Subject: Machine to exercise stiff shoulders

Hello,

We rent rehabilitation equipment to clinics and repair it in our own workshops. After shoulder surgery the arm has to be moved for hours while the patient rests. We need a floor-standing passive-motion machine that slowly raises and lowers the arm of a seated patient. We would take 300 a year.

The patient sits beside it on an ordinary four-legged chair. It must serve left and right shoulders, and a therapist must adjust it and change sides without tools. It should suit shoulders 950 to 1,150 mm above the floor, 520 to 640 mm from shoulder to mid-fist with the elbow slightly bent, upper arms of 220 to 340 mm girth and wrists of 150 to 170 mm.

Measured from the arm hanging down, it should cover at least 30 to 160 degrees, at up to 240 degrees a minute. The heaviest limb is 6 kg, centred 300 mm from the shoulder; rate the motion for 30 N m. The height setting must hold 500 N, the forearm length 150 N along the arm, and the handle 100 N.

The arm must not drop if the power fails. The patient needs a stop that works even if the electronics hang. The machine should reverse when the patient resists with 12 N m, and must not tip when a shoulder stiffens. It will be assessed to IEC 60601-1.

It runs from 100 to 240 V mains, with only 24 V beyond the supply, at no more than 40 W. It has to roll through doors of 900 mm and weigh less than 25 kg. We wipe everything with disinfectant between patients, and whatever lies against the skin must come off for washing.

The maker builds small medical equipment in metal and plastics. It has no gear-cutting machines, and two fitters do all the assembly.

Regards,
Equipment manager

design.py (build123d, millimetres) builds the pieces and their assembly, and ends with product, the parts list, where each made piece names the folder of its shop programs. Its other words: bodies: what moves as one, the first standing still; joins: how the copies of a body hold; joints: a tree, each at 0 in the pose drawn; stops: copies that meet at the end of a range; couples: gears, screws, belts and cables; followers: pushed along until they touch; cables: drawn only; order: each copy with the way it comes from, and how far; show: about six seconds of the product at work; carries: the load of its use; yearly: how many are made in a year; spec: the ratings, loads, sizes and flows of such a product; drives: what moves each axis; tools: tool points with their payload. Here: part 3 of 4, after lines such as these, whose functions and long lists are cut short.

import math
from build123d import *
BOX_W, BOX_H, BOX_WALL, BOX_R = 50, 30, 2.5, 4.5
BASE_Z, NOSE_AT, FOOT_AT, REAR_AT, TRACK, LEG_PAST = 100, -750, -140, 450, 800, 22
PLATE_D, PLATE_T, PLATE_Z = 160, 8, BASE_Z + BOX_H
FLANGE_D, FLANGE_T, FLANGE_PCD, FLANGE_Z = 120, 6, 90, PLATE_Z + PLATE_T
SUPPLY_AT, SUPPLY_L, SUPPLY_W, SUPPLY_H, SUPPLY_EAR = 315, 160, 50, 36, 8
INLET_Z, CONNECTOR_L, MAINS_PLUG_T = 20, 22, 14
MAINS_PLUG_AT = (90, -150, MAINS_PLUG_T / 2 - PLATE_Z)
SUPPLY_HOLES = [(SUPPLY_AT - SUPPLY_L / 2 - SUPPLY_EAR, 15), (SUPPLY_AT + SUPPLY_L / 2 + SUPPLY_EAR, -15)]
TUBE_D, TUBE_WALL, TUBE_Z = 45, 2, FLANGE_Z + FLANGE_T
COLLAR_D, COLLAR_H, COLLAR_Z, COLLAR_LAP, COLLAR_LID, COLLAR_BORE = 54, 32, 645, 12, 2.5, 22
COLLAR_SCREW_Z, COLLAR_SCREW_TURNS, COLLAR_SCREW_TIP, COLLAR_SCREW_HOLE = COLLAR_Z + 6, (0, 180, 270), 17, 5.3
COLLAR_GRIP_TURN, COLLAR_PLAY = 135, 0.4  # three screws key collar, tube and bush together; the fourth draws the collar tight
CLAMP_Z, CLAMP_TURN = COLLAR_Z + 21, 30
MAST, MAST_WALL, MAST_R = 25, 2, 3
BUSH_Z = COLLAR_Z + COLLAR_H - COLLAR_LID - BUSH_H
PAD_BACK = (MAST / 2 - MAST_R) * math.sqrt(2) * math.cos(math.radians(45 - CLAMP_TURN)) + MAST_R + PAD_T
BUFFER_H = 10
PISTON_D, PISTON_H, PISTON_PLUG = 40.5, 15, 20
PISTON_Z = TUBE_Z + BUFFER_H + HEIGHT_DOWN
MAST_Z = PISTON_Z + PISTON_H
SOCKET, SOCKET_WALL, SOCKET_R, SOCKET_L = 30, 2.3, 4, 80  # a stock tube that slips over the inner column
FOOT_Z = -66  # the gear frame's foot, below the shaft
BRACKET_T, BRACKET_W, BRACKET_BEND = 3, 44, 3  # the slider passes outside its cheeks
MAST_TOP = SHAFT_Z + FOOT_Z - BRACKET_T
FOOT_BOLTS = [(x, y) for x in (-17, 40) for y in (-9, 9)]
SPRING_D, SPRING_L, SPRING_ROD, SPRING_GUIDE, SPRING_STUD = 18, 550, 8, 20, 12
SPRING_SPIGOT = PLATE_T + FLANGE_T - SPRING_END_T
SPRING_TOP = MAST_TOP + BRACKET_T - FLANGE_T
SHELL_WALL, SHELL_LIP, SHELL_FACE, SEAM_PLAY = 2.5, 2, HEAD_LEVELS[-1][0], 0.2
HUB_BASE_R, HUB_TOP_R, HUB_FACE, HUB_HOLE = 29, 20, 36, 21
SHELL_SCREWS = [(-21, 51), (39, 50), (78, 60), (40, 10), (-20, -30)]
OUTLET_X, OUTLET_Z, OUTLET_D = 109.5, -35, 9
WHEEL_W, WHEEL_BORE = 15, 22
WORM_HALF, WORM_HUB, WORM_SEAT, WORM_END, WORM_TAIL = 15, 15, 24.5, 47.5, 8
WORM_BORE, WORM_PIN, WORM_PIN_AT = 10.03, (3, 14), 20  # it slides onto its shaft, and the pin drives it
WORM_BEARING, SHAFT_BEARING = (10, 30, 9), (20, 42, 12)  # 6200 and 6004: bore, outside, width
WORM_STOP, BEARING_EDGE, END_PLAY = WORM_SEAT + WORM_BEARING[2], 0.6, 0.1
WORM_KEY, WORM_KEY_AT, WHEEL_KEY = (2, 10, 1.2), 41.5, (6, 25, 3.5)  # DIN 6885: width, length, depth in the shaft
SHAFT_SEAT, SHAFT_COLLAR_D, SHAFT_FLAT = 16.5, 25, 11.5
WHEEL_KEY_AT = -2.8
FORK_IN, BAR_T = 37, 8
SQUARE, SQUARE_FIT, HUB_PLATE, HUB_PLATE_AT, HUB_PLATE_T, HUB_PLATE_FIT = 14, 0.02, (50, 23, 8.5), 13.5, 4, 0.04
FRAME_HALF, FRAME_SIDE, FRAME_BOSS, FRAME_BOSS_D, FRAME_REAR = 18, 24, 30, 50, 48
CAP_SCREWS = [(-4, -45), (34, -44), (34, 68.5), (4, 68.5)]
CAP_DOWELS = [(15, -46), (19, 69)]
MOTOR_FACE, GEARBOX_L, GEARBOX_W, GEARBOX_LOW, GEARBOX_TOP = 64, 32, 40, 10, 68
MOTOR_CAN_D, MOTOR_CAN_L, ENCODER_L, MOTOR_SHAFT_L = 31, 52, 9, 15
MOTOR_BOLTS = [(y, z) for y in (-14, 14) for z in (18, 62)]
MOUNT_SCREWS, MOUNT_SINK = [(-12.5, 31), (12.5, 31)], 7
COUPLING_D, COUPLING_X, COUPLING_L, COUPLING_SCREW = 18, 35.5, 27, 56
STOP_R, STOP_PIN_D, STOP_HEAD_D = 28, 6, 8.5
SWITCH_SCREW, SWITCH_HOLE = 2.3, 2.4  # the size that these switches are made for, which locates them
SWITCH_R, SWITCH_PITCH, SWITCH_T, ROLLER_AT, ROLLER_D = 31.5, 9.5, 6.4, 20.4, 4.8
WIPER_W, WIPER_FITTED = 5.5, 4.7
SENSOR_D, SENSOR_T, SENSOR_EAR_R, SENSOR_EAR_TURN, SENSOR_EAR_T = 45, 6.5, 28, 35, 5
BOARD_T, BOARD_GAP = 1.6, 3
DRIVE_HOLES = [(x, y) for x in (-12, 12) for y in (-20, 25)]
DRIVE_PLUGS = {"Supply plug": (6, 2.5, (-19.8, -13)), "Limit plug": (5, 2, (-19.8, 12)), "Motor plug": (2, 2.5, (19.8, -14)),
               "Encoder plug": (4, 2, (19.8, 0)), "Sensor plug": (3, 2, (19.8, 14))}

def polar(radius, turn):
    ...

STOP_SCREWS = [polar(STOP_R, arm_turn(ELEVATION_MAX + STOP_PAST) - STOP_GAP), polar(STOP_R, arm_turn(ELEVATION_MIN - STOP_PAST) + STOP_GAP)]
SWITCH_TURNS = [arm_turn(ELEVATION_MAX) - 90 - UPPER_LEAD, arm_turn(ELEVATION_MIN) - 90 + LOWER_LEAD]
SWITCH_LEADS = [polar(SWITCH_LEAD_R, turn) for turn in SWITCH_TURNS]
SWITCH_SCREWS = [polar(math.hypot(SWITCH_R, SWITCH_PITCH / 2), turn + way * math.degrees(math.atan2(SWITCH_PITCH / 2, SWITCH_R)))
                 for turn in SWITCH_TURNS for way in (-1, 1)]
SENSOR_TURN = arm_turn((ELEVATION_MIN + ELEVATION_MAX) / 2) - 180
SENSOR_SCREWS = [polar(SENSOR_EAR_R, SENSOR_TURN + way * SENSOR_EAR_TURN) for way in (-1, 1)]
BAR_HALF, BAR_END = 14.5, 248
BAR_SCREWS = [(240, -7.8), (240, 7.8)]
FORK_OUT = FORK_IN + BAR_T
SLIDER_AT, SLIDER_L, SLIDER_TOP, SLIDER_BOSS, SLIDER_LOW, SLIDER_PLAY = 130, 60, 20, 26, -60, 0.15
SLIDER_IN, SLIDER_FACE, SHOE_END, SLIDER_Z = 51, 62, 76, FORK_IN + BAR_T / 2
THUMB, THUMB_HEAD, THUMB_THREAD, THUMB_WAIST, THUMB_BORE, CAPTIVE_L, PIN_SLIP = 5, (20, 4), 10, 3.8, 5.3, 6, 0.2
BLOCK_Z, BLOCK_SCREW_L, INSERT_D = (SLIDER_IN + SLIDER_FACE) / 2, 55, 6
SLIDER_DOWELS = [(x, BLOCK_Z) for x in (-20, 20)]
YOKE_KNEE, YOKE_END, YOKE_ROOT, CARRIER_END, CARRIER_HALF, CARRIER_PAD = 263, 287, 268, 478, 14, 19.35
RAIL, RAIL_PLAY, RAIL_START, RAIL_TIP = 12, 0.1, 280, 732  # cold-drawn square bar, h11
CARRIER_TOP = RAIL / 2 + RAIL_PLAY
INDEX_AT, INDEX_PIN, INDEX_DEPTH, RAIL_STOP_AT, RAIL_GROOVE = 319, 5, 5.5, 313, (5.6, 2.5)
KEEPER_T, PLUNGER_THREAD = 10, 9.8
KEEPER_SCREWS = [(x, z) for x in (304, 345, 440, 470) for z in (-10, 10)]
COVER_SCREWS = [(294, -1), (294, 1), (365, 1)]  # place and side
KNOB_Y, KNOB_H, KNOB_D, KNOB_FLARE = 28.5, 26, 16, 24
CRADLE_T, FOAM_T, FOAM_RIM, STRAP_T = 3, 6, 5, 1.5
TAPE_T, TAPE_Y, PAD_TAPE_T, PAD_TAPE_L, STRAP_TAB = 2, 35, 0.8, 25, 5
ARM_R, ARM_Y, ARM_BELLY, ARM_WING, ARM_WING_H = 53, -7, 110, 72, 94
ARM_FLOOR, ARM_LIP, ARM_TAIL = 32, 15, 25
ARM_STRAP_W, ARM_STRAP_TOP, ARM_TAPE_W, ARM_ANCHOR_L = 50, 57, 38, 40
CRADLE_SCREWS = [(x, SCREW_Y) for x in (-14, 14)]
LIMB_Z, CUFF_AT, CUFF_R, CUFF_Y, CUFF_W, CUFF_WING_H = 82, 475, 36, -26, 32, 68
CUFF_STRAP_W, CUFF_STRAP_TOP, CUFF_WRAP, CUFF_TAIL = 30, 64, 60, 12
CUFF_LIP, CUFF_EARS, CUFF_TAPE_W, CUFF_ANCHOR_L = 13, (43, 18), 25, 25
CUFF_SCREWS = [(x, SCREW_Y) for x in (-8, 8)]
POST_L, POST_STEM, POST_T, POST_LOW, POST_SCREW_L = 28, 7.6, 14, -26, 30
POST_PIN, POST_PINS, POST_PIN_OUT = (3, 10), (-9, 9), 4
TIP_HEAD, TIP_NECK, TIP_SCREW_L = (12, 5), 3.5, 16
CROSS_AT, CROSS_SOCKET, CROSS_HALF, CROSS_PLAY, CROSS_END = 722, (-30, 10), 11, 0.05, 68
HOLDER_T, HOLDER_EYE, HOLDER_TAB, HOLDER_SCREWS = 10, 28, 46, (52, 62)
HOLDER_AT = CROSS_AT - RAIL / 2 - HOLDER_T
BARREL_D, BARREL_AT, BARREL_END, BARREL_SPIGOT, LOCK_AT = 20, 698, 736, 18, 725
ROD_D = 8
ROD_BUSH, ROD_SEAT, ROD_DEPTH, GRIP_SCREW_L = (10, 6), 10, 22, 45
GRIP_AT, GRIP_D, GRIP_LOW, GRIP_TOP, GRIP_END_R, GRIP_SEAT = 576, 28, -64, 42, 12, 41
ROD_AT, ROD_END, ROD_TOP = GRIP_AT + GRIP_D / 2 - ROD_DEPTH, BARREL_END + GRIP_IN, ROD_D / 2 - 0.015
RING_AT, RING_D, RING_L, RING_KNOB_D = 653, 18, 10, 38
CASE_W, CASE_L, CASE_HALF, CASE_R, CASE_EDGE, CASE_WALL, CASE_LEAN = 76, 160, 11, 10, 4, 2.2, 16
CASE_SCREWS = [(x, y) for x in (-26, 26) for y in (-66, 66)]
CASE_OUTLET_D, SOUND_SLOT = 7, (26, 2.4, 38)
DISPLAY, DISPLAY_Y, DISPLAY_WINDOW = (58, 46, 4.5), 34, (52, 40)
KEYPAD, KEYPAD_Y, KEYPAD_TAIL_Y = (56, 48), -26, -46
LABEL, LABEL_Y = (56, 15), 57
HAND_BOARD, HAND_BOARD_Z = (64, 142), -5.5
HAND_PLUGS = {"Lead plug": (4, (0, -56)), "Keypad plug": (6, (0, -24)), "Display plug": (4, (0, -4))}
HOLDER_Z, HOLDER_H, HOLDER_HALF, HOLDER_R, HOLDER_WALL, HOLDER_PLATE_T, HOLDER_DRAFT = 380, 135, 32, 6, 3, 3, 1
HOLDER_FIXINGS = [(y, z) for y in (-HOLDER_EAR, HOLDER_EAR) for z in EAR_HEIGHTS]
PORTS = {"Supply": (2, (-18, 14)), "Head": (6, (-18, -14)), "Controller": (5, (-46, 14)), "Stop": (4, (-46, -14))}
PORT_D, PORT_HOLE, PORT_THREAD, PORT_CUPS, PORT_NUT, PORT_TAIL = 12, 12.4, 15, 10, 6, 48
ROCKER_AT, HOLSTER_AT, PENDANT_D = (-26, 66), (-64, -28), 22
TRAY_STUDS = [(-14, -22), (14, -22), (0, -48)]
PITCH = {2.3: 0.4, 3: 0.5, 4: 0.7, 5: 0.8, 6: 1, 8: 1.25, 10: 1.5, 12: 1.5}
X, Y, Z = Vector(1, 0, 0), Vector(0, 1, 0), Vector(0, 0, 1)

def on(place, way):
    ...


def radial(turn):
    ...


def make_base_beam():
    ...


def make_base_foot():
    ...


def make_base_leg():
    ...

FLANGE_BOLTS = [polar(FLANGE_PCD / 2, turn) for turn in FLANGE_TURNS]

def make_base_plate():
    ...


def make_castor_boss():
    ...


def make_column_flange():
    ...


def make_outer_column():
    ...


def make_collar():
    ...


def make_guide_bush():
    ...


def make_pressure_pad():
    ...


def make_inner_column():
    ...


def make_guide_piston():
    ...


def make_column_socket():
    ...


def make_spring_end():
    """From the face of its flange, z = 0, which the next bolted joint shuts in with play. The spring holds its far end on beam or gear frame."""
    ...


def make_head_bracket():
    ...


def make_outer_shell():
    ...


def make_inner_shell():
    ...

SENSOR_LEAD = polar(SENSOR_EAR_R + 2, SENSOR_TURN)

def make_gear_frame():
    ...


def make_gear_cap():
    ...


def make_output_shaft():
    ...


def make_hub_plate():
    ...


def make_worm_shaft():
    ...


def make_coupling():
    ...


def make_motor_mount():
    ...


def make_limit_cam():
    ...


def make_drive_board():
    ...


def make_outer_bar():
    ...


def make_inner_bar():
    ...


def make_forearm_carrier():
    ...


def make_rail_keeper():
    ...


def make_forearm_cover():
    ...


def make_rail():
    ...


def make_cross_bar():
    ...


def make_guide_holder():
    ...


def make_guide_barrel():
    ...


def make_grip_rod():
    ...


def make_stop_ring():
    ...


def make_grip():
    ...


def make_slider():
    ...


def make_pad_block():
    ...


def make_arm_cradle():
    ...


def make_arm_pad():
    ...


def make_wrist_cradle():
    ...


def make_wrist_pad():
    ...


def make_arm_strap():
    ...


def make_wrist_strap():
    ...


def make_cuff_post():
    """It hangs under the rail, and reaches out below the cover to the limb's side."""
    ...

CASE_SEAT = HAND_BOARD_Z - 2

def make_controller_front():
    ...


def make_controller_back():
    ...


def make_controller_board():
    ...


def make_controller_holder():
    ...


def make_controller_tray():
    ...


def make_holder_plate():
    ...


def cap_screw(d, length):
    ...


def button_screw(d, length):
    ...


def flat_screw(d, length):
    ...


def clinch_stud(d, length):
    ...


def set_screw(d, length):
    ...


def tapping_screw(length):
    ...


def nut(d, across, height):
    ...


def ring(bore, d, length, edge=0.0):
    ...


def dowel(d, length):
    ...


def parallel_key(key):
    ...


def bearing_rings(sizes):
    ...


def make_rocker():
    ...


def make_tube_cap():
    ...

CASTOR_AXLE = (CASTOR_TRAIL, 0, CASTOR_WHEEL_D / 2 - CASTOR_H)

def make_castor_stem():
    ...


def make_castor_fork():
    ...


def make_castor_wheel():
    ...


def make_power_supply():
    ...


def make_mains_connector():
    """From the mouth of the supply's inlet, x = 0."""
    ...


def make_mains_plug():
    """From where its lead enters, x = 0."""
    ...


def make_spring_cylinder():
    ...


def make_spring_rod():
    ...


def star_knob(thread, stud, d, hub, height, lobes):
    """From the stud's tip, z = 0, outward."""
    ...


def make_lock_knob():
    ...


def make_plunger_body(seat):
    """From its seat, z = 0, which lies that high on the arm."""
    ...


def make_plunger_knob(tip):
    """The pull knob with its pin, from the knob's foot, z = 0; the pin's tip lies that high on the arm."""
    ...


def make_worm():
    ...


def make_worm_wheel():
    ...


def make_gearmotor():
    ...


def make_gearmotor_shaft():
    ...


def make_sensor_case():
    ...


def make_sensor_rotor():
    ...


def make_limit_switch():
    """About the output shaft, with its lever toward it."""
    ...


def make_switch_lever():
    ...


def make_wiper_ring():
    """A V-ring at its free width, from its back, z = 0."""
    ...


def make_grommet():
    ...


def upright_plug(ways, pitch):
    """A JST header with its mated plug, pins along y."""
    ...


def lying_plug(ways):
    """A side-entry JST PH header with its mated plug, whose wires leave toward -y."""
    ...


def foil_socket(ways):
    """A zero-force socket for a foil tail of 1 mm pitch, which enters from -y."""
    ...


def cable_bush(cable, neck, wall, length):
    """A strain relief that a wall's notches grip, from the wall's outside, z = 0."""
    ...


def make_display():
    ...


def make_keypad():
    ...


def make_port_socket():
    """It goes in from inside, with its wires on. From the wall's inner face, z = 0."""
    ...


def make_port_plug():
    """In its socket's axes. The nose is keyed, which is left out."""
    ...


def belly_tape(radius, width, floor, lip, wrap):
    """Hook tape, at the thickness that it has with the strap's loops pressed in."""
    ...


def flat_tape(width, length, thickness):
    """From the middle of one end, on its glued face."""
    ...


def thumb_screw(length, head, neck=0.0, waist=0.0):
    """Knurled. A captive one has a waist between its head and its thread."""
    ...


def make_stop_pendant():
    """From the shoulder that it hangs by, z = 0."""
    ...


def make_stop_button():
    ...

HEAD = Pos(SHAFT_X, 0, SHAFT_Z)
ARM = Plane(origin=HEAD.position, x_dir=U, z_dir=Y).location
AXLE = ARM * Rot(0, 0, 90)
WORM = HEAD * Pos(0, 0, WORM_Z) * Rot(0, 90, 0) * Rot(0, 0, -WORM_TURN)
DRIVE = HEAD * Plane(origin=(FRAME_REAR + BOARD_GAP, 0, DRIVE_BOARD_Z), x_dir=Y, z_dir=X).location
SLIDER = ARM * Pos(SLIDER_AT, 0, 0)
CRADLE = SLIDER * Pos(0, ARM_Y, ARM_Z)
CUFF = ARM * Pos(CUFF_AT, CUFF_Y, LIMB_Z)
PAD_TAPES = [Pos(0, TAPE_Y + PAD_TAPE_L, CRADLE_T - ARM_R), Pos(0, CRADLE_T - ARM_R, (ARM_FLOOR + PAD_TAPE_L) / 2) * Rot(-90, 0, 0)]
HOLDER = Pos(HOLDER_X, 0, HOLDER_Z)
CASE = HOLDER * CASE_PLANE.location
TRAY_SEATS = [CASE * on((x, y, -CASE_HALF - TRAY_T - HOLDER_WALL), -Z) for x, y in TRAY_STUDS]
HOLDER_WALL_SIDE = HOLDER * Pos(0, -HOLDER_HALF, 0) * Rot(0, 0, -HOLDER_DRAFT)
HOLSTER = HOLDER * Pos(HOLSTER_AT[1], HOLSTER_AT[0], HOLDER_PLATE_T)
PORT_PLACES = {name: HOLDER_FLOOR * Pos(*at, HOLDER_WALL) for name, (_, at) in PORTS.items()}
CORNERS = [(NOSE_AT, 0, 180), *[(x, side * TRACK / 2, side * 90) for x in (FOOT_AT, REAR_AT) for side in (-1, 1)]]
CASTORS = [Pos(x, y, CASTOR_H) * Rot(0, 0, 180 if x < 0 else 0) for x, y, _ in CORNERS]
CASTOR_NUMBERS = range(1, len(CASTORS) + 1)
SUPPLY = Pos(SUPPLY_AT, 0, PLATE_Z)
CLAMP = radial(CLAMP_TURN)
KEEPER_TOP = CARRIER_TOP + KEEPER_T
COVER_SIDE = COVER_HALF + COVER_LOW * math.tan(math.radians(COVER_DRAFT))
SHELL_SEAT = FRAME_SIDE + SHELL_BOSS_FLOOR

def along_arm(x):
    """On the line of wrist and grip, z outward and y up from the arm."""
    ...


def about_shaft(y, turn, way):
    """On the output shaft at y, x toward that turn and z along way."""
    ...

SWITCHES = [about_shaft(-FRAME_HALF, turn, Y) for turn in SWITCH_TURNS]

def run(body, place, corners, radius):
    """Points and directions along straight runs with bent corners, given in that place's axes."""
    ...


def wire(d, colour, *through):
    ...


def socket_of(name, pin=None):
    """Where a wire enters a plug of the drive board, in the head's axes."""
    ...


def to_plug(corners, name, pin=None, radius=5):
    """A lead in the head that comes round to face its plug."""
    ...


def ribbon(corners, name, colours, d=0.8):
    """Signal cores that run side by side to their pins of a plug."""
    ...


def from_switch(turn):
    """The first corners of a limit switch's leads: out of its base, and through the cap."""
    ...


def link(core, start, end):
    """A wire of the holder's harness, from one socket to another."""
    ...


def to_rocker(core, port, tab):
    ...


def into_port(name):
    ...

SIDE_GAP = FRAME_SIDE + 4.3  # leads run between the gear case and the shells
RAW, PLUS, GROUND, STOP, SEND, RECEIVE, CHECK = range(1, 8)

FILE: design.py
CORE_COLOURS = {RAW: "orange", PLUS: "red", GROUND: "black", STOP: "yellow", SEND: "white", RECEIVE: "violet", CHECK: "pink"}
HEAD_CORES = (PLUS, GROUND, STOP, SEND, RECEIVE, CHECK)
# the sockets that each core joins, one after the other
HARNESS = {PLUS: ("Head", "Stop", "Controller"), GROUND: ("Supply", "Head", "Stop", "Controller"), STOP: ("Stop", "Head"), CHECK: ("Stop", "Head"),
           SEND: ("Controller", "Head"), RECEIVE: ("Controller", "Head")}
OUTLET_IN = OUTLET_X - SHELL_WALL - 2.5
MOTOR_TAIL = GEARBOX_LOW - MOTOR_CAN_L - ENCODER_L
HAND_WIRES, HAND_FOIL = (HAND_BOARD_Z + BOARD_T + z for z in (2.4, 1.3))

cables = [
    wire(6, "black", run("column", HEAD, [(OUTLET_IN, 0, OUTLET_Z), (128, 0, OUTLET_Z), (148, 0, -62), (153, 0, -110)], 19),
         [["column", HEAD.position + Vector(154, 0, -164), Vector(-0.05, 0, -1)], ["stand", (69, 0, 509), Vector(-0.2, -0.05, -1)],
          ["stand", (40, -45, 310), Vector(-0.15, -0.2, -1)], ["stand", (-5, -55, 205), Vector(-1, 0.1, 0)]], into_port("Head")),
    wire(5, "black", run("stand", SUPPLY, [(SUPPLY_L / 2 + CONNECTOR_L, 0, INLET_Z), (200, 0, INLET_Z), (200, *MAINS_PLUG_AT[1:]), MAINS_PLUG_AT], 25)),
    wire(4.5, "black", run("stand", SUPPLY, [(-SUPPLY_L / 2 - 14, -6, 20), (-120, -6, 20), (-140, 10, 70)], 15),
         [["stand", (10, 52, 240), Vector(-1, -0.2, 0.7)]], into_port("Supply")),
    wire(4.5, "grey", run("stand", CASE, [(0, HAND_PLUGS["Lead plug"][1][1] - 8.3, HAND_WIRES),
                                          (0, -CASE_L / 2 + 10, 0), (0, -CASE_L / 2 - 30, 0)], 14),
         [["stand", (-125, 12, 250), Vector(0.1, 0, -1)], ["stand", (-98, 18, 205), X]], into_port("Controller")),
    wire(3.5, "grey", run("stand", HOLSTER, [(0, 0, -66), (0, 0, -130)], 0),
         [["stand", (-63, -39, 220), Vector(-0.3, 1, 0)]], into_port("Stop")),
    *[link(core, *pair) for core, ports in HARNESS.items() for pair in zip(ports, ports[1:])],
    to_rocker(RAW, "Supply", 3.5), to_rocker(PLUS, "Head", -3.5),
    *[wire(1.4, CORE_COLOURS[core], to_plug([(x, 0, OUTLET_Z + 3.5 - pin) for x in (OUTLET_IN, OUTLET_IN - 5.5)], "Supply plug", pin))
      for pin, core in enumerate(HEAD_CORES, 1)],
    *[wire(1.6, colour, to_plug([(x, 11.5, MOTOR_TAIL + 3), (x, socket_of("Motor plug")[1], MOTOR_TAIL + 3)], "Motor plug", pin))
      for pin, x, colour in ((1, 75, "red"), (2, 72, "black"))],
    # the encoder's lead has four cores in one sheath
    wire(1.6, "grey", to_plug([(82, 13.8, MOTOR_TAIL + 5), (82, socket_of("Encoder plug")[1], MOTOR_TAIL + 5)], "Encoder plug")),
    *ribbon([(SENSOR_LEAD[0], y, SENSOR_LEAD[1]) for y in (SHAFT_SEAT, SIDE_GAP)] + [(70, SIDE_GAP, 0)],
            "Sensor plug", {1: "red", 2: "white", 3: "black"}),
    *ribbon(from_switch(SWITCH_TURNS[0]) + [(69, -SIDE_GAP, -18)], "Limit plug", {3: "orange", 4: "white"}),
    *ribbon(from_switch(SWITCH_TURNS[1]) + [(x, -SIDE_GAP, z) for x, z in (polar(28.5, turn) for turn in (208, 238, 270))] + [(75, -SIDE_GAP, -22)],
            "Limit plug", {1: "violet", 2: "white"}),
    wire(1.2, "grey", run("stand", CASE, [(0, HAND_PLUGS["Display plug"][1][1] - 8.3, HAND_WIRES), (0, -18, HAND_WIRES), (14, -18, HAND_WIRES),
                                          (14, 2, 6), (14, DISPLAY_Y - DISPLAY[1] / 2, 6)], 4)),
    # the keypad's foil tail, 7 wide, passes the front's slot bare
    wire(0.3, "white", run("stand", CASE, [(0, KEYPAD_TAIL_Y, CASE_HALF), (0, KEYPAD_TAIL_Y, HAND_FOIL),
                                           (0, HAND_PLUGS["Keypad plug"][1][1] - 1, HAND_FOIL)], 4)),
]


# ================================================================ product
def made(material, finish, *names, **more):
    return {name: {"folder": name.lower().replace(" ", "_"), "material": material, "finish": finish, **more} for name in names}


def standard(size, *names, **more):
    return {name: {"bought": size, **more} for name in names}


def unit(what, material, finish, grams, **more):
    return {"bought": what, "material": material, "finish": finish, "grams": grams, **more}


def thread(d, start, end, pitch=None, male=True):
    return {"threads": [{"male": male, "d": d, "pitch": pitch or PITCH[d], "from": [0, 0, start], "to": [0, 0, end]}]}


def copies(*names, count=1):
    return [f"{name}-{k}" for name in names for k in range(1, count + 1)]


def put(what, way=None, travel=40, **more):
    what = [what] if isinstance(what, str) else what
    return {"put": [w if w[0] == "@" or w[-1].isdigit() else f"{w}-1" for w in what], **({"from": way, "travel": travel} if way is not None else {}),
            **more}


def group(name, *steps):
    return {"group": name, "steps": list(steps)}


def joint(name, kind, base, moves, place, axis, travel=None, **more):
    return {"name": name, "type": kind, "on": base, "moves": moves, "at": place.position, "axis": axis, **({"range": travel} if travel else {}),
            **more}


def stops(name, *ends):
    return [{"joint": name, "at": at, "between": copies(*pair)} for at, *pair in ends]


def joined(how, *pairs):
    return [[a if a[-1].isdigit() else f"{a}-1", b if b[-1].isdigit() else f"{b}-1", how] for a, b in pairs]


LEG_COPIES = ["Base beam-1", "Base foot-1", "Base foot-2", "Base leg-1", "Base leg-1"]
PORT_SOCKETS, PORT_PLUGS = ([f"{name} {part}" for name in PORTS] for part in ("socket", "connector"))
CASTOR = "swivel castor 75 mm with total-lock brake and soft rubber tread (TPE, 75 Shore A), M10 stem, 50 kg"
GAS_SPRING = "gas spring 8/18, 80 N, stroke 450, M6 studs, spanner flats on the rod"
GEARMOTOR = "right-angle DC gear motor 24 V 20 W 1.5 A (0.3 unloaded), 200:1, 40 rpm, 2.4 N m, keyed shaft 8, with Hall encoder"
POTENTIOMETER = "hollow-shaft potentiometer 5 kOhm, bore 25 with flat, 340 degrees, two M3 inserts"
MICROSWITCH = "sealed roller-lever microswitch, normally closed, 30 V 0.1 A, with leads"
PENDANT = "patient stop pendant, latching button with two normally closed contacts, 24 V 1 A"
LONG_PLUNGER, SHORT_PLUNGER = (f"spring index plunger M10x1, pin 5, {reach} neck, screw-on knob" for reach in ("long", "short"))
WHITE, CREAM, BRIGHT, SATIN = "#f4f3ee paint", "#f3eedb plastic", "polished stainless steel", "#c9c9c9 anodised aluminium"

if __name__ == "__main__":
    foot, boss, tube_cap = make_base_foot(), make_castor_boss(), make_tube_cap()
    stem, fork, castor_wheel = make_castor_stem(), make_castor_fork(), make_castor_wheel()
    hub_plate, spring_end, grommet = make_hub_plate(), make_spring_end(), make_grommet()
    port_socket, port_plug = make_port_socket(), make_port_plug()
    switch, lever = make_limit_switch(), make_switch_lever()
    shaft_inner, shaft_outer = bearing_rings(SHAFT_BEARING)
    worm_inner, worm_outer = bearing_rings(WORM_BEARING)
    shaft_seats = [AXLE * Pos(0, 0, z) for z in (SHAFT_SEAT, -SHAFT_SEAT - SHAFT_BEARING[2])]
    worm_seats = [WORM * Pos(0, 0, z) for z in (-WORM_STOP, WORM_SEAT)]
    switch_screw, m3x6, m3x8, m3x12 = cap_screw(SWITCH_SCREW, 10), *(cap_screw(3, length) for length in (6, 8, 12))
    m4x16, m4x55 = cap_screw(4, 16), cap_screw(4, 55)
    m5x6, m6x12, m8x16 = cap_screw(5, 6), cap_screw(6, 12), cap_screw(8, 16)
    flat4, flat5, flat6, tapping = flat_screw(4, 12), flat_screw(5, 16), flat_screw(6, 16), tapping_screw(9.5)
    button3, button4 = button_screw(3, 8), button_screw(4, 16)
    post_pin, pad_tape = dowel(*POST_PIN), flat_tape(ARM_TAPE_W, PAD_TAPE_L, PAD_TAPE_T)
    grub5, stud3, washer3, washer8 = set_screw(5, 10), clinch_stud(3, 10), ring(3.2, 7, 0.5), ring(8.4, 16, 1.6)
    nut3, port_nut = nut(3, 5.5, 2.4), nut(PORT_D, 18, PORT_NUT)
    dowel4, spacer, wiper = dowel(4, 12), ring(3.2, 6, BOARD_GAP), make_wiper_ring()
    rod_bush, coupling_key = ring(ROD_D + 0.04, ROD_BUSH[0] + 0.05, ROD_BUSH[1]), parallel_key(WORM_KEY)
    plugs = {name: DRIVE * Pos(*at, BOARD_T) * upright_plug(ways, pitch) for name, (ways, pitch, at) in DRIVE_PLUGS.items()}
    plugs |= {name: CASE * Pos(*at, HAND_BOARD_Z + BOARD_T) * (foil_socket if name == "Keypad plug" else lying_plug)(ways)
              for name, (ways, at) in HAND_PLUGS.items()}
    assembly = Compound(children=[
        Pos(0, 0, BASE_Z + BOX_H / 2) * make_base_beam(),  # Base beam-1
        *[Pos(FOOT_AT, 0, BASE_Z + BOX_H / 2) * Rot(0, 0, side * 90) * foot for side in (-1, 1)],  # Base foot
        Pos(REAR_AT, 0, BASE_Z + BOX_H / 2) * Rot(0, 0, 90) * make_base_leg(),  # Base leg-1

        Pos(0, 0, PLATE_Z) * make_base_plate(),  # Base plate-1
        *[place * boss for place in CASTORS],  # Castor boss
        *[Pos(x, y, BASE_Z + BOX_H / 2) * Rot(0, 0, turn) * Pos(LEG_PAST, 0, 0) * tube_cap for x, y, turn in CORNERS],  # Tube cap
        *[place * stem for place in CASTORS],  # Castor stem
        *[place * fork for place in CASTORS],  # Castor fork
        *[place * on(CASTOR_AXLE, Y) * castor_wheel for place in CASTORS],  # Castor wheel
        SUPPLY * make_power_supply(),  # Power supply-1
        SUPPLY * Pos(SUPPLY_L / 2, 0, INLET_Z) * make_mains_connector(),  # Mains connector-1
        SUPPLY * Pos(MAINS_PLUG_AT) * Rot(0, 0, 180) * make_mains_plug(),  # Mains plug-1
        *[Pos(x, y, PLATE_Z + 3) * m3x6 for x, y in SUPPLY_HOLES],  # Supply screw
        Pos(0, 0, FLANGE_Z) * make_column_flange(),  # Column flange-1
        *[Pos(x, y, TUBE_Z) * washer8 for x, y in FLANGE_BOLTS],  # Flange washer
        *[Pos(x, y, TUBE_Z + 1.6) * m8x16 for x, y in FLANGE_BOLTS],  # Flange bolt
        Pos(0, 0, TUBE_Z) * make_outer_column(),  # Outer column-1
        Pos(0, 0, TUBE_Z) * ring(20, 40, BUFFER_H),  # Column buffer-1
        Pos(0, 0, COLLAR_Z) * make_collar(),  # Collar-1
        Pos(0, 0, BUSH_Z) * make_guide_bush(),  # Guide bush-1
        *[on(radial(turn) * (COLLAR_SCREW_TIP + 10) + Z * COLLAR_SCREW_Z, radial(turn)) * grub5 for turn in COLLAR_SCREW_TURNS],  # Collar screw
        on(radial(COLLAR_GRIP_TURN) * (TUBE_D / 2 + 5) + Z * COLLAR_SCREW_Z, radial(COLLAR_GRIP_TURN)) * set_screw(5, 5),  # Collar lock screw-1
        on(CLAMP * PAD_BACK + Z * CLAMP_Z, -CLAMP) * make_pressure_pad(),  # Pressure pad-1
        on(CLAMP * PAD_BACK + Z * CLAMP_Z, CLAMP) * star_knob(8, 20, 48, 13, 13, 7),  # Column knob-1
        Pos(0, 0, TUBE_Z) * make_spring_rod(),  # Gas spring rod-1
        Pos(0, 0, SPRING_TOP) * make_spring_cylinder(),  # Gas spring cylinder-1
        *[on(Z * z, Z * way) * spring_end for z, way in ((TUBE_Z - SPRING_SPIGOT, -1), (SPRING_TOP + SPRING_SPIGOT, 1))],  # Spring end
        Pos(0, 0, MAST_Z) * make_inner_column(),  # Inner column-1
        Pos(0, 0, PISTON_Z) * make_guide_piston(),  # Guide piston-1
        on((MAST / 2, 0, MAST_Z + PISTON_PLUG / 2), X) * tapping_screw(8),  # Piston screw-1
        Pos(0, 0, MAST_TOP - SOCKET_L) * make_column_socket(),  # Column socket-1
        HEAD * make_head_bracket(),  # Head bracket-1
        *[HEAD * on((x, y, FOOT_Z - BRACKET_T), -Z) * m6x12 for x, y in FOOT_BOLTS],  # Head bolt
        HEAD * make_gear_frame(),  # Gear frame-1
        HEAD * make_gear_cap(),  # Gear cap-1
        *[HEAD * on((x, -FRAME_HALF - 5, z), Y) * dowel4 for x, z in CAP_DOWELS],  # Cap dowel
        *[HEAD * on((x, -FRAME_SIDE, z), -Y) * flat5 for x, z in CAP_SCREWS],  # Cap screw
        AXLE * make_output_shaft(),  # Output shaft-1
        *[place * shaft_inner for place in shaft_seats],  # Shaft bearing inner
        *[place * shaft_outer for place in shaft_seats],  # Shaft bearing outer
        AXLE * Pos(WHEEL_BORE / 2 - WHEEL_KEY[2], 0, WHEEL_KEY_AT) * parallel_key(WHEEL_KEY),  # Wheel key-1
        AXLE * make_worm_wheel(),  # Worm wheel-1
        AXLE * Pos(0, -STOP_R, -5.5) * dowel(STOP_PIN_D, 20),  # Stop pin-1
        *[HEAD * on((x, SHAFT_SEAT, z), -Y) * m5x6 for x, z in STOP_SCREWS],  # Stop screw
        AXLE * Pos(0, 0, -SHAFT_SEAT) * make_limit_cam(),  # Limit cam-1
        *[place * switch for place in SWITCHES],  # Limit switch
        *[place * lever for place in SWITCHES],  # Switch lever
        *[HEAD * on((x, side * FRAME_SIDE, z), Y * side) * grommet for side, (x, z) in zip((-1, -1, 1), SWITCH_LEADS + [SENSOR_LEAD])],  # Grommet
        *[HEAD * on((x, SWITCH_T - FRAME_HALF, z), Y) * switch_screw for x, z in SWITCH_SCREWS],  # Switch screw
        about_shaft(SHAFT_SEAT, SENSOR_TURN, -Y) * make_sensor_case(),  # Angle sensor-1
        AXLE * Pos(0, 0, SHAFT_SEAT - SENSOR_T) * make_sensor_rotor(),  # Angle sensor rotor-1
        *[HEAD * on((x, FRAME_SIDE, z), Y) * m3x12 for x, z in SENSOR_SCREWS],  # Sensor screw
        *[AXLE * on(Z * way * (HUB_FACE - SHELL_WALL - WIPER_FITTED), Z * way) * wiper for way in (1, -1)],  # Wiper ring
        WORM * make_worm(),  # Worm-1
        WORM * make_worm_shaft(),  # Worm shaft-1
        WORM * on((-WORM_PIN[1] / 2, 0, WORM_PIN_AT), X) * dowel(*WORM_PIN),  # Worm pin-1
        *[place * worm_inner for place in worm_seats],  # Worm bearing inner
        *[place * worm_outer for place in worm_seats],  # Worm bearing outer
        WORM * Pos(WORM_TAIL / 2 - WORM_KEY[2], 0, WORM_KEY_AT) * coupling_key,  # Worm key-1
        WORM * Pos(WORM_TAIL / 2 - WORM_KEY[2], 0, COUPLING_SCREW) * coupling_key,  # Motor key-1
        WORM * Pos(0, 0, COUPLING_X) * make_coupling(),  # Coupling-1
        WORM * on((0.01 - WORM_TAIL / 2 - 5, 0, COUPLING_SCREW), -X) * set_screw(4, 5),  # Coupling screw-1
        HEAD * make_motor_mount(),  # Motor mount-1
        *[HEAD * on((MOTOR_FACE - MOUNT_SINK, y, z), X) * m4x16 for y, z in MOUNT_SCREWS],  # Mount screw
        HEAD * make_gearmotor(),  # Gearmotor-1
        WORM * Pos(0, 0, MOTOR_FACE) * make_gearmotor_shaft(),  # Gearmotor shaft-1
        *[HEAD * on((MOTOR_FACE + GEARBOX_L, y, z), X) * m4x55 for y, z in MOTOR_BOLTS],  # Motor bolt
        DRIVE * make_drive_board(),  # Drive board-1
        *[DRIVE * Pos(x, y, -BOARD_GAP) * spacer for x, y in DRIVE_HOLES],  # Board spacer
        *[DRIVE * Pos(x, y, BOARD_T) * m3x8 for x, y in DRIVE_HOLES],  # Board screw
        plugs["Supply plug"],  # Supply plug-1
        plugs["Limit plug"],  # Limit plug-1
        plugs["Motor plug"],  # Motor plug-1
        plugs["Encoder plug"],  # Encoder plug-1
        plugs["Sensor plug"],  # Sensor plug-1
        HEAD * make_outer_shell(),  # Outer shell-1
        HEAD * make_inner_shell(),  # Inner shell-1
        *[HEAD * on((x, side * SHELL_SEAT, z), Y * side) * m3x6 for side in (-1, 1) for x, z in SHELL_SCREWS],  # Shell screw
        HEAD * on((OUTLET_X + 0.1, 0, OUTLET_Z), X) * cable_bush(6, OUTLET_D, SHELL_WALL + 0.5, 9),  # Head cable bush-1
        ARM * Pos(0, 0, -FORK_IN) * make_outer_bar(),  # Outer bar-1
        ARM * Pos(0, 0, FORK_IN) * make_inner_bar(),  # Inner bar-1
        *[ARM * Pos(0, 0, z) * hub_plate for z in (-FORK_IN - HUB_PLATE_T, FORK_IN)],  # Hub plate
        *[ARM * on(Z * side * FORK_OUT, Z * side) * flat6 for side in (-1, 1)],  # Shaft screw
        *[ARM * on((x, y, side * FORK_OUT), Z * side) * flat5 for side in (-1, 1) for x, y in BAR_SCREWS],  # Bar screw
        ARM * make_forearm_carrier(),  # Forearm carrier-1
        ARM * Pos(0, CARRIER_TOP, 0) * Rot(-90, 0, 0) * make_rail_keeper(),  # Rail keeper-1
        *[ARM * on((x, KEEPER_TOP, z), Y) * button4 for x, z in KEEPER_SCREWS],  # Keeper screw
        ARM * on((RAIL_STOP_AT, 0, -CARRIER_HALF), -Z) * cap_screw(5, 10),  # Rail stop screw-1
        ARM * make_forearm_cover(),  # Forearm cover-1
        *[ARM * on((x, 0, side * COVER_SIDE), Z * side) * button3 for x, side in COVER_SCREWS],  # Cover screw
        ARM * on((INDEX_AT, KEEPER_TOP, 0), Y) * make_plunger_body(KEEPER_TOP),  # Forearm plunger-1
        ARM * on((INDEX_AT, KNOB_Y, 0), Y) * make_plunger_knob(RAIL / 2 - 5),  # Forearm plunger knob-1
        ARM * make_rail(),  # Rail-1
        ARM * Pos(CROSS_AT, 0, 0) * make_cross_bar(),  # Cross bar-1
        ARM * on((CROSS_AT, 0, -CROSS_HALF), -Z) * thumb_screw(TIP_SCREW_L, TIP_HEAD, TIP_NECK),  # Tip screw-1
        along_arm(HOLDER_AT + HOLDER_T) * Rot(0, 180, 0) * make_guide_holder(),  # Guide holder-1
        *[ARM * on((HOLDER_AT, 0, z), -X) * m4x16 for z in HOLDER_SCREWS],  # Holder screw
        along_arm(BARREL_AT) * make_guide_barrel(),  # Guide barrel-1
        *[along_arm(x) * rod_bush for x in (BARREL_END - ROD_BUSH[1], BARREL_AT)],  # Rod bush
        ARM * on((LOCK_AT, ROD_TOP, LIMB_Z), Y) * make_lock_knob(),  # Lock knob-1
        along_arm(ROD_AT) * make_grip_rod(),  # Grip rod-1
        along_arm(ROD_END) * ring(5.3, 15, 1.2),  # Rod washer-1
        along_arm(ROD_END + 1.2) * button_screw(5, 8),  # Rod screw-1
        along_arm(RING_AT - RING_L / 2) * make_stop_ring(),  # Stop ring-1
        ARM * Plane(origin=(RING_AT, ROD_TOP, LIMB_Z), x_dir=-X, z_dir=Y).location * star_knob(5, 12, RING_KNOB_D, 4, 8, 5),  # Stop knob-1
        ARM * Pos(GRIP_AT, 0, LIMB_Z) * Rot(-90, 0, 0) * make_grip(),  # Grip-1
        ARM * on((GRIP_AT, GRIP_SEAT, LIMB_Z), Y) * thumb_screw(GRIP_SCREW_L, TIP_HEAD),  # Grip screw-1
        ARM * Pos(CUFF_AT, 0, 0) * make_cuff_post(),  # Cuff post-1
        *[ARM * on((CUFF_AT + x, POST_PIN_OUT - RAIL / 2, 0), -Y) * post_pin for x in POST_PINS],  # Post dowel
        ARM * on((CUFF_AT, POST_LOW, 0), -Y) * thumb_screw(POST_SCREW_L, THUMB_HEAD, waist=THUMB_WAIST),  # Post screw-1
        CUFF * make_wrist_cradle(),  # Wrist cradle-1
        *[CUFF * Pos(x, y, CRADLE_T - CUFF_R) * flat4 for x, y in CUFF_SCREWS],  # Cuff screw
        CUFF * make_wrist_pad(),  # Wrist pad-1
        CUFF * make_wrist_strap(),  # Wrist strap-1
        CUFF * belly_tape(CUFF_R, CUFF_TAPE_W, 0, CUFF_LIP, CUFF_WRAP),  # Wrist hook tape-1
        CUFF * Pos(0, TAPE_Y, -CUFF_R) * Rot(0, 180, 0) * flat_tape(CUFF_TAPE_W, CUFF_ANCHOR_L, TAPE_T),  # Wrist wing tape-1
        CUFF * Pos(0, TAPE_Y, CRADLE_T - CUFF_R) * flat_tape(CUFF_TAPE_W, PAD_TAPE_L, PAD_TAPE_T),  # Wrist pad tape-1
        SLIDER * make_slider(),  # Slider-1
        SLIDER * make_pad_block(),  # Pad block-1
        SLIDER * on((0, SLIDER_LOW, BLOCK_Z), -Y) * thumb_screw(BLOCK_SCREW_L, THUMB_HEAD, waist=THUMB_WAIST),  # Block screw-1
        SLIDER * on((0, 0.2 - BAR_HALF, BLOCK_Z), Y) * ring(THUMB, INSERT_D, THUMB_THREAD),  # Slider insert-1
        *[SLIDER * on((x, -BAR_HALF - 5, z), Y) * dowel4 for x, z in SLIDER_DOWELS],  # Block dowel
        SLIDER * on((0, SLIDER_BOSS, SLIDER_Z), Y) * make_plunger_body(SLIDER_BOSS),  # Slider plunger-1
        SLIDER * on((0, KNOB_Y, SLIDER_Z), Y) * make_plunger_knob(BAR_HALF - 5),  # Slider plunger knob-1
        CRADLE * make_arm_cradle(),  # Arm cradle-1
        *[CRADLE * Pos(x, y, CRADLE_T - ARM_R) * flat4 for x, y in CRADLE_SCREWS],  # Cradle screw
        CRADLE * make_arm_pad(),  # Arm pad-1
        CRADLE * make_arm_strap(),  # Arm strap-1
        CRADLE * belly_tape(ARM_R, ARM_TAPE_W, ARM_FLOOR, ARM_LIP, 0),  # Arm hook tape-1
        CRADLE * Pos(0, TAPE_Y, -ARM_R) * Rot(0, 180, 0) * flat_tape(ARM_TAPE_W, ARM_ANCHOR_L, TAPE_T),  # Arm wing tape-1
        *[CRADLE * place * pad_tape for place in PAD_TAPES],  # Arm pad tape
        HOLDER * Plane.YZ.location * make_holder_plate(),  # Holder plate-1
        HOLDER * make_controller_holder(),  # Controller holder-1
        *[HOLDER * on((HOLDER_PLATE_T, y, z), X) * tapping for y, z in HOLDER_FIXINGS],  # Holder fixing
        CASE * make_controller_tray(),  # Controller tray-1
        *[CASE * on((x, y, -CASE_HALF), -Z) * stud3 for x, y in TRAY_STUDS],  # Tray stud
        *[place * washer3 for place in TRAY_SEATS],  # Tray washer
        *[place * Pos(0, 0, 0.5) * nut3 for place in TRAY_SEATS],  # Tray nut
        PORT_PLACES["Supply"] * port_socket,  # Supply socket-1
        PORT_PLACES["Head"] * port_socket,  # Head socket-1
        PORT_PLACES["Controller"] * port_socket,  # Controller socket-1
        PORT_PLACES["Stop"] * port_socket,  # Stop socket-1
        *[place * Pos(0, 0, -HOLDER_WALL - PORT_NUT) * port_nut for place in PORT_PLACES.values()],  # Socket nut
        PORT_PLACES["Supply"] * port_plug,  # Supply connector-1
        PORT_PLACES["Head"] * port_plug,  # Head connector-1
        PORT_PLACES["Controller"] * port_plug,  # Controller connector-1
        PORT_PLACES["Stop"] * port_plug,  # Stop connector-1
        HOLDER_WALL_SIDE * Plane(origin=(ROCKER_AT[0], 0, ROCKER_AT[1]), x_dir=Z, z_dir=-Y).location * make_rocker(),  # Power switch-1
        HOLSTER * make_stop_pendant(),  # Stop pendant-1
        HOLSTER * Pos(0, 0, 14) * make_stop_button(),  # Stop button-1
        CASE * make_controller_back(),  # Controller back-1
        CASE * make_controller_front(),  # Controller front-1
        CASE * Pos(0, 0, HAND_BOARD_Z) * make_controller_board(),  # Controller board-1
        plugs["Lead plug"],  # Lead plug-1
        plugs["Keypad plug"],  # Keypad plug-1
        plugs["Display plug"],  # Display plug-1
        CASE * Pos(0, DISPLAY_Y, CASE_HALF - CASE_WALL) * make_display(),  # Display-1
        CASE * Pos(0, KEYPAD_Y, CASE_HALF) * make_keypad(),  # Keypad-1
        CASE * Pos(0, LABEL_Y, CASE_HALF) * flat_tape(*LABEL, 0.2),  # Helper label-1
        CASE * on((0, -CASE_L / 2, 0), -Y) * cable_bush(4.5, CASE_OUTLET_D, CASE_WALL + 0.2, 14),  # Lead bush-1
        *[CASE * on((x, y, CASE_SEAT), -Z) * tapping for x, y in CASE_SCREWS],  # Case screw
    ])

product = {
    "name": "Shoulder passive-motion rehabilitation machine",
    "yearly": 300,
    "pieces": {
        **made("mild steel S235", WHITE, "Base beam", "Base foot", "Base leg", "Base plate", "Castor boss", "Column flange", "Outer column",
               "Holder plate", "Controller tray"),
        **made("free-cutting steel 11SMnPb30", "chrome", "Collar"),
        **made("free-cutting steel 11SMnPb30", "blackened steel", "Coupling", "Spring end"),
        **made("acetal (POM)", "white plastic", "Guide bush", "Guide piston", "Limit cam", "Grip"),
        **made("brass C360", "brass", "Pressure pad"),
        **made("stainless steel 304", BRIGHT, "Inner column", "Column socket", "Head bracket", "Rail"),
        **made("stainless steel 303", BRIGHT, "Guide barrel", "Stop ring"),
        **made("stainless steel 420", BRIGHT, "Grip rod"),
        **made("aluminium 6061-T6", "aluminium", "Gear frame", "Gear cap", "Motor mount"),
        **made("aluminium 6061-T6", SATIN, "Outer bar", "Inner bar", "Forearm carrier", "Rail keeper", "Slider", "Pad block", "Guide holder",
               "Cross bar", "Cuff post"),
        **made("steel C45", "steel", "Output shaft", "Worm shaft"),
        **made("steel C45", "blackened steel", "Hub plate"),
        **made("ABS", CREAM, "Outer shell", "Inner shell", "Controller holder"),
        **made("ABS", "white plastic", "Forearm cover", "Controller front", "Controller back"),
        **made("aluminium 6061-T6", "#f6f2e2 paint", "Arm cradle", "Wrist cradle"),
        **made("foam", "#dfb58e foam", "Arm pad", "Wrist pad"),
        **made("fabric", "#f8f5ea fabric", "Arm strap", "Wrist strap"),
        **made("FR4", "green", "Drive board", "Controller board"),
        **standard("ISO4762 M3x6", "Shell screw", "Supply screw", finish="blackened steel"),
        **standard("ISO4762 M3x8", "Board screw"),
        **standard("ISO4762 M3x12", "Sensor screw"),
        **standard("ISO4762 M4x16", "Mount screw", "Holder screw", finish="blackened steel"),
        **standard("ISO4762 M4x55", "Motor bolt"),
        **standard("ISO4762 M5x6", "Stop screw"),
        **standard("ISO4762 M5x10", "Rail stop screw", finish="stainless steel"),
        **standard("ISO4762 M6x12", "Head bolt", finish="stainless steel"),
        **standard("ISO4762 M8x16", "Flange bolt", finish="zinc steel"),
        **standard("ISO10642 M4x12", "Cradle screw", "Cuff screw", finish="stainless steel"),
        **standard("ISO10642 M5x16", "Cap screw", "Bar screw", finish="stainless steel"),
        **standard("ISO10642 M6x16", "Shaft screw", finish="stainless steel"),
        **standard("ISO7380 M3x8", "Cover screw", finish="blackened steel"),
        **standard("ISO7380 M4x16", "Keeper screw"),
        **standard("ISO7380 M5x8", "Rod screw"),
        **standard("ISO4026 M4x5", "Coupling screw"),
        **standard("ISO4026 M5x5", "Collar lock screw"),
        **standard("ISO4026 M5x10", "Collar screw"),
        **standard("TAPPING 2.9x8", "Piston screw"),
        **standard("TAPPING 2.9x9.5", "Case screw", "Holder fixing"),
        **standard("ISO2338 3x10", "Post dowel"),
        **standard("ISO2338 4x12", "Cap dowel", "Block dowel"),
        **standard("STUD M3x10", "Tray stud"),
        **standard("ISO4032 M3", "Tray nut"),
        **standard("ISO4035 M12x1", "Socket nut"),
        **standard("ISO7089 M3", "Tray washer"),
        **standard("ISO7089 M8", "Flange washer"),
        **standard("SWITCH rocker", "Power switch"),
        **standard("BEARING 6004", "Shaft bearing inner", "Shaft bearing outer"),
        **standard("BEARING 6200", "Worm bearing inner", "Worm bearing outer"),
        # a catalogue pair; the supplier bores the wheel to order
        "Worm": unit("bored worm, module 1.5, one start, right hand, pitch diameter 21, bore 10 F7, case-hardened 58 HRC, flanks ground",
                     "case-hardening steel 16MnCr5", "steel", 72),
        "Worm wheel": unit("throated worm wheel, module 1.5, 50 teeth, CuSn12, bore 22 with keyway and pin hole", "phosphor bronze", "bronze", 540),
        "Worm pin": unit("coiled spring pin ISO 8750 3x14", "stainless steel 420", "stainless steel", 0.6),
        "Wheel key": unit("parallel key DIN 6885 A 6x6x25", "steel C45", "steel", 7),
        **dict.fromkeys(("Worm key", "Motor key"), unit("parallel key DIN 6885 A 2x2x10", "steel C45", "steel", 0.3)),
        "Stop pin": unit("hardened dowel pin ISO 8734 6x20", "bearing steel 100Cr6", "steel", 4.4),
        "Grip screw": unit("knurled thumb screw M5x45, head 12, plated steel", "free-cutting steel 11SMnPb30", "zinc steel", 11,
                           **thread(THUMB, 0, -GRIP_SCREW_L)),
        "Rod washer": unit("large washer ISO 7093 M5, 5.3x15x1.2", "stainless steel 304", "stainless steel", 1.5),
        "Wiper ring": unit("V-ring shaft seal 20x28x5.5", "rubber NBR", "black rubber", 2),
        "Board spacer": unit("nylon spacer 3.2x6x3", "PA6", "white plastic", 0.1),
        "Rod bush": unit("steel-backed dry bearing with PTFE lining, ISO 3547, 8x10x6", "PTFE", "grey plastic", 1.2),
        "Column buffer": unit("rubber buffer ring 20x40x10", "rubber NR", "black rubber", 11),
        "Tube cap": unit("ribbed tube plug 50x30", "HDPE", "grey plastic", 9),
        "Castor stem": unit(CASTOR, "mild steel S235", "zinc steel", 70, **thread(10, 0, 18)),
        "Castor fork": unit(CASTOR, "steel DC01", "zinc steel", 175),
        "Castor wheel": unit(CASTOR, "TPE", "grey rubber", 95),
        "Gas spring rod": unit(GAS_SPRING, "steel C45", "chrome", 203, **thread(6, 0, -SPRING_STUD)),
        "Gas spring cylinder": unit(GAS_SPRING, "mild steel S235", "black paint", 330, **thread(6, 0, SPRING_STUD - 1)),
        "Column knob": unit("star knob 48 with stud M8x20", "PA6-GF30", "black plastic", 33, **thread(8, 0, 20)),
        "Stop knob": unit("star knob 38 with stud M5x12", "PA6-GF30", "black plastic", 12, **thread(5, 0, 12)),
        "Lock knob": unit("knurled knob 20 with stud M5x7", "PA6-GF30", "black plastic", 5, **thread(5, 0, 7)),
        # plated steel, which does not gall in the stainless rail, rod and insert
        **{name: unit(f"captive knurled thumb screw M5x{length}, head 20, thread 10 long, plated steel", "free-cutting steel 11SMnPb30", finish, grams,
                      **thread(THUMB, THUMB_THREAD - length, -length))
           for name, length, finish, grams in (("Block screw", BLOCK_SCREW_L, "blackened steel", 15), ("Post screw", POST_SCREW_L, "zinc steel", 13))},
        "Tip screw": unit("knurled thumb screw M5x16, head 12, plated steel", "free-cutting steel 11SMnPb30", "zinc steel", 8,
                          **thread(THUMB, 0, -TIP_SCREW_L)),
        "Slider insert": unit("wire thread insert DIN 8140 M5x10", "stainless steel 304", "stainless steel", 0.6,
                              threads=[*thread(INSERT_D, 0, THUMB_THREAD, PITCH[THUMB])["threads"],
                                       *thread(THUMB, 0, THUMB_THREAD, male=False)["threads"]]),
        "Forearm plunger": unit(LONG_PLUNGER, "stainless steel 303", "steel", 20, **thread(10, 0, -PLUNGER_THREAD, 1)),
        "Forearm plunger knob": unit(LONG_PLUNGER, "steel C45", "black plastic", 12),
        "Slider plunger": unit(SHORT_PLUNGER, "stainless steel 303", "steel", 10, **thread(10, 0, -PLUNGER_THREAD, 1)),
        "Slider plunger knob": unit(SHORT_PLUNGER, "steel C45", "black plastic", 11),
        "Gearmotor": unit(GEARMOTOR, "zinc", "zinc steel", 400),
        "Gearmotor shaft": unit(GEARMOTOR, "steel C45", "steel", 16),
        "Angle sensor": unit(POTENTIOMETER, "PBT-GF30", "blue plastic", 12,
                             threads=[{"male": False, "d": 3, "pitch": PITCH[3], "from": [*at, 0], "to": [*at, SENSOR_EAR_T]}
                                      for at in (polar(SENSOR_EAR_R, way * SENSOR_EAR_TURN) for way in (-1, 1))]),
        "Angle sensor rotor": unit(POTENTIOMETER, "PBT-GF30", "black plastic", 4),
        "Limit switch": unit(MICROSWITCH, "PBT-GF30", "black plastic", 2),
        "Switch lever": unit(MICROSWITCH, "stainless steel 304", "steel", 0.4),
        "Switch screw": unit("socket cap screw M2.3x10", "bolt steel 23MnB4", "blackened steel", 0.5, **thread(SWITCH_SCREW, 0, -10)),
        "Grommet": unit("rubber grommet for a 4.5 mm hole", "rubber EPDM", "black rubber", 0.1),
        "Power supply": unit("sealed medical power supply with IEC C8 inlet, class II, fused, 100-240 V to 24 V 4.2 A 100 W", "PC V0",
                             "black plastic", 520),
        "Mains connector": unit("moulded IEC C7 connector of a two-core mains lead, 250 V 2.5 A", "PVC", "black plastic", 8),
        "Mains plug": unit("moulded mains plug CEE 7/16, 250 V 2.5 A", "PVC", "black plastic", 20),
        **{f"{name} socket": unit(f"keyed panel socket M12x1, {poles} poles, 5 A, solder cups", "zinc", "chrome", 7, **thread(PORT_D, 0, -PORT_THREAD, 1))
           for name, (poles, _) in PORTS.items()},
        **{f"{name} connector": unit(f"keyed cable plug with coupling nut M12x1, {poles} poles, 5 A", "zinc", "chrome", 14,
                                     **thread(PORT_D, -HOLDER_WALL - PORT_NUT - 1, -PORT_THREAD, 1, male=False)) for name, (poles, _) in PORTS.items()},
        "Arm hook tape": unit("self-adhesive hook tape, 38 wide", "fabric", "white fabric", 1.2),
        "Wrist hook tape": unit("self-adhesive hook tape, 25 wide", "fabric", "white fabric", 0.7),
        "Arm wing tape": unit("self-adhesive hook tape, 38 wide", "fabric", "white fabric", 0.6),
        "Wrist wing tape": unit("self-adhesive hook tape, 25 wide", "fabric", "white fabric", 0.3),
        # its hooks sink into the velour of the pad's back
        "Arm pad tape": unit("self-adhesive low-profile hook tape, 38 wide", "fabric", "white fabric", 0.3),
        "Wrist pad tape": unit("self-adhesive low-profile hook tape, 25 wide", "fabric", "white fabric", 0.2),
        "Stop pendant": unit(PENDANT, "ABS", "white plastic", 30),

        "Stop button": unit(PENDANT, "ABS", "#c0281e plastic", 3),
        "Display": unit("graphic LCD module 128x64, I2C, 5 V 20 mA", "glass", "#2f5fae plastic", 22),
        "Keypad": unit("self-adhesive membrane keypad 3x3, foil tail of 6 ways at 1 mm", "PET", "#c9d8ee plastic", 4),
        "Helper label": unit("self-adhesive polyester label 56x15, printed: No power? Hold the arm, then open the straps", "PET",
                             "yellow plastic", 0.2),
        "Head cable bush": unit("strain relief bush, moulded onto the 6 mm cable", "TPE", "black rubber", 2),
        "Lead bush": unit("strain relief bush, moulded onto the 4.5 mm cable", "TPE", "grey rubber", 1),
        **{name: unit(f"JST {'XH' if pitch == 2.5 else 'PH'} header with keyed plug, {ways} ways", "PA6", "white plastic", 1)
           for name, (ways, pitch, _) in DRIVE_PLUGS.items()},
        **{name: unit(f"JST PH side-entry header with keyed plug, {ways} ways", "PA6", "white plastic", 1)
           for name, (ways, _) in HAND_PLUGS.items() if name != "Keypad plug"},
        "Keypad plug": unit("zero-force FFC socket TE 84952-6, 6 ways at 1 mm", "PA6", "white plastic", 0.4),
    },
    "bodies": {
        "stand": copies("Base beam"),
        "column": copies("Inner column", "Guide piston", "Piston screw", "Column socket", "Head bracket", "Gas spring cylinder",
                         "Gear frame", "Gear cap", "Motor mount", "Gearmotor", "Angle sensor", "Drive board", *DRIVE_PLUGS,
                         "Outer shell", "Inner shell", "Head cable bush")
        + copies("Cap dowel", "Shaft bearing outer", "Worm bearing outer", "Stop screw", "Limit switch", "Sensor screw", "Mount screw", count=2)
        + copies("Head bolt", "Cap screw", "Switch screw", "Motor bolt", "Board spacer", "Board screw", count=4)
        + copies("Grommet", count=3) + copies("Shell screw", count=10) + ["Spring end-2"],
        **{f"switch lever {k}": [f"Switch lever-{k}"] for k in (1, 2)},
        "worm": copies("Worm", "Worm shaft", "Worm pin", "Worm key", "Motor key", "Coupling", "Coupling screw", "Gearmotor shaft")
        + copies("Worm bearing inner", count=2),
        "arm": copies("Output shaft", "Wheel key", "Worm wheel", "Stop pin", "Limit cam", "Angle sensor rotor", "Outer bar", "Inner bar",
                      "Forearm carrier", "Rail keeper", "Rail stop screw", "Forearm cover", "Forearm plunger")
        + copies("Shaft bearing inner", "Wiper ring", "Hub plate", "Shaft screw", count=2) + copies("Cover screw", count=3) + copies("Bar screw", count=4)
        + copies("Keeper screw", count=len(KEEPER_SCREWS)),
        "slider": copies("Slider", "Slider insert", "Pad block", "Block screw", "Slider plunger", "Arm cradle", "Arm pad", "Arm strap",
                         "Arm hook tape", "Arm wing tape")
        + copies("Block dowel", "Cradle screw", "Arm pad tape", count=2),
        "forearm": copies("Rail", "Cross bar", "Tip screw", "Guide holder", "Guide barrel", "Cuff post", "Post screw", "Wrist cradle", "Wrist pad",
                          "Wrist strap", "Wrist hook tape", "Wrist wing tape", "Wrist pad tape")
        + copies("Holder screw", "Rod bush", "Post dowel", "Cuff screw", count=2),
        "grip": copies("Grip rod", "Grip", "Grip screw", "Rod washer", "Rod screw"),
        "stop ring": copies("Stop ring"),
        **{name.lower(): copies(name) for name in ("Column knob", "Lock knob", "Stop knob", "Forearm plunger knob", "Slider plunger knob")},
        **{f"castor {k}": [f"Castor fork-{k}"] for k in CASTOR_NUMBERS},
        **{f"castor wheel {k}": [f"Castor wheel-{k}"] for k in CASTOR_NUMBERS},
    },
    "joins": [
        # MIG on the stand, TIG on stainless steel
        *joined("weld", ("Base foot-1", "Base beam"), ("Base foot-2", "Base beam"), ("Base leg", "Base beam"), ("Base plate", "Base beam"),
                *zip(copies("Castor boss", count=len(CASTORS)), LEG_COPIES), ("Outer column", "Column flange"), ("Holder plate", "Outer column"),
                ("Column socket", "Head bracket"), ("Inner column", "Column socket")),
        *joined("press", ("Cap dowel-1", "Gear frame"), ("Cap dowel-2", "Gear frame"), ("Stop pin", "Worm wheel"),
                ("Hub plate-1", "Outer bar"), ("Hub plate-2", "Inner bar"),
                *[(f"{name}-{k}", seat) for name, seat in (("Shaft bearing inner", "Output shaft"), ("Worm bearing inner", "Worm shaft"),
                                                           ("Hub plate", "Output shaft"), ("Block dowel", "Slider"), ("Post dowel", "Cuff post"),
                                                           ("Wiper ring", "Output shaft"), ("Rod bush", "Guide barrel")) for k in (1, 2)],
                ("Guide barrel", "Guide holder"), ("Grommet-1", "Gear cap"), ("Grommet-2", "Gear cap"), ("Grommet-3", "Gear frame")),
        # the caps grip by their ribs, the studs by their clinched heads and the worm's pin by its own spring; all are drawn plain
        *joined("press", *zip(copies("Tube cap", count=len(CASTORS)), LEG_COPIES),
                *[(stud, "Controller tray") for stud in copies("Tray stud", count=3)],
                ("Worm pin", "Worm shaft"), ("Worm pin", "Worm")),
        *joined("snap", ("Power switch", "Controller holder")),
        # it is plugged in by hand and held by its contact springs
        *joined("press", ("Mains connector", "Power supply")),
        # only the header is soldered; the keyed plug that is drawn as one with it pulls out
        *joined("solder", *[(name, "Drive board") for name in DRIVE_PLUGS], *[(name, "Controller board") for name in HAND_PLUGS]),
        *joined("glue", *[(f"{limb} {part}", f"{limb} cradle") for limb in ("Arm", "Wrist") for part in ("hook tape", "wing tape", "pad tape")],
                ("Arm pad tape-2", "Arm cradle")),
        *joined("glue", ("Display", "Controller front"), ("Keypad", "Controller front"), ("Helper label", "Controller front"),
                ("Column buffer", "Column flange")),
        *joined("rests", ("Controller back", "Controller tray"), ("Stop pendant", "Holder plate")),
    ],
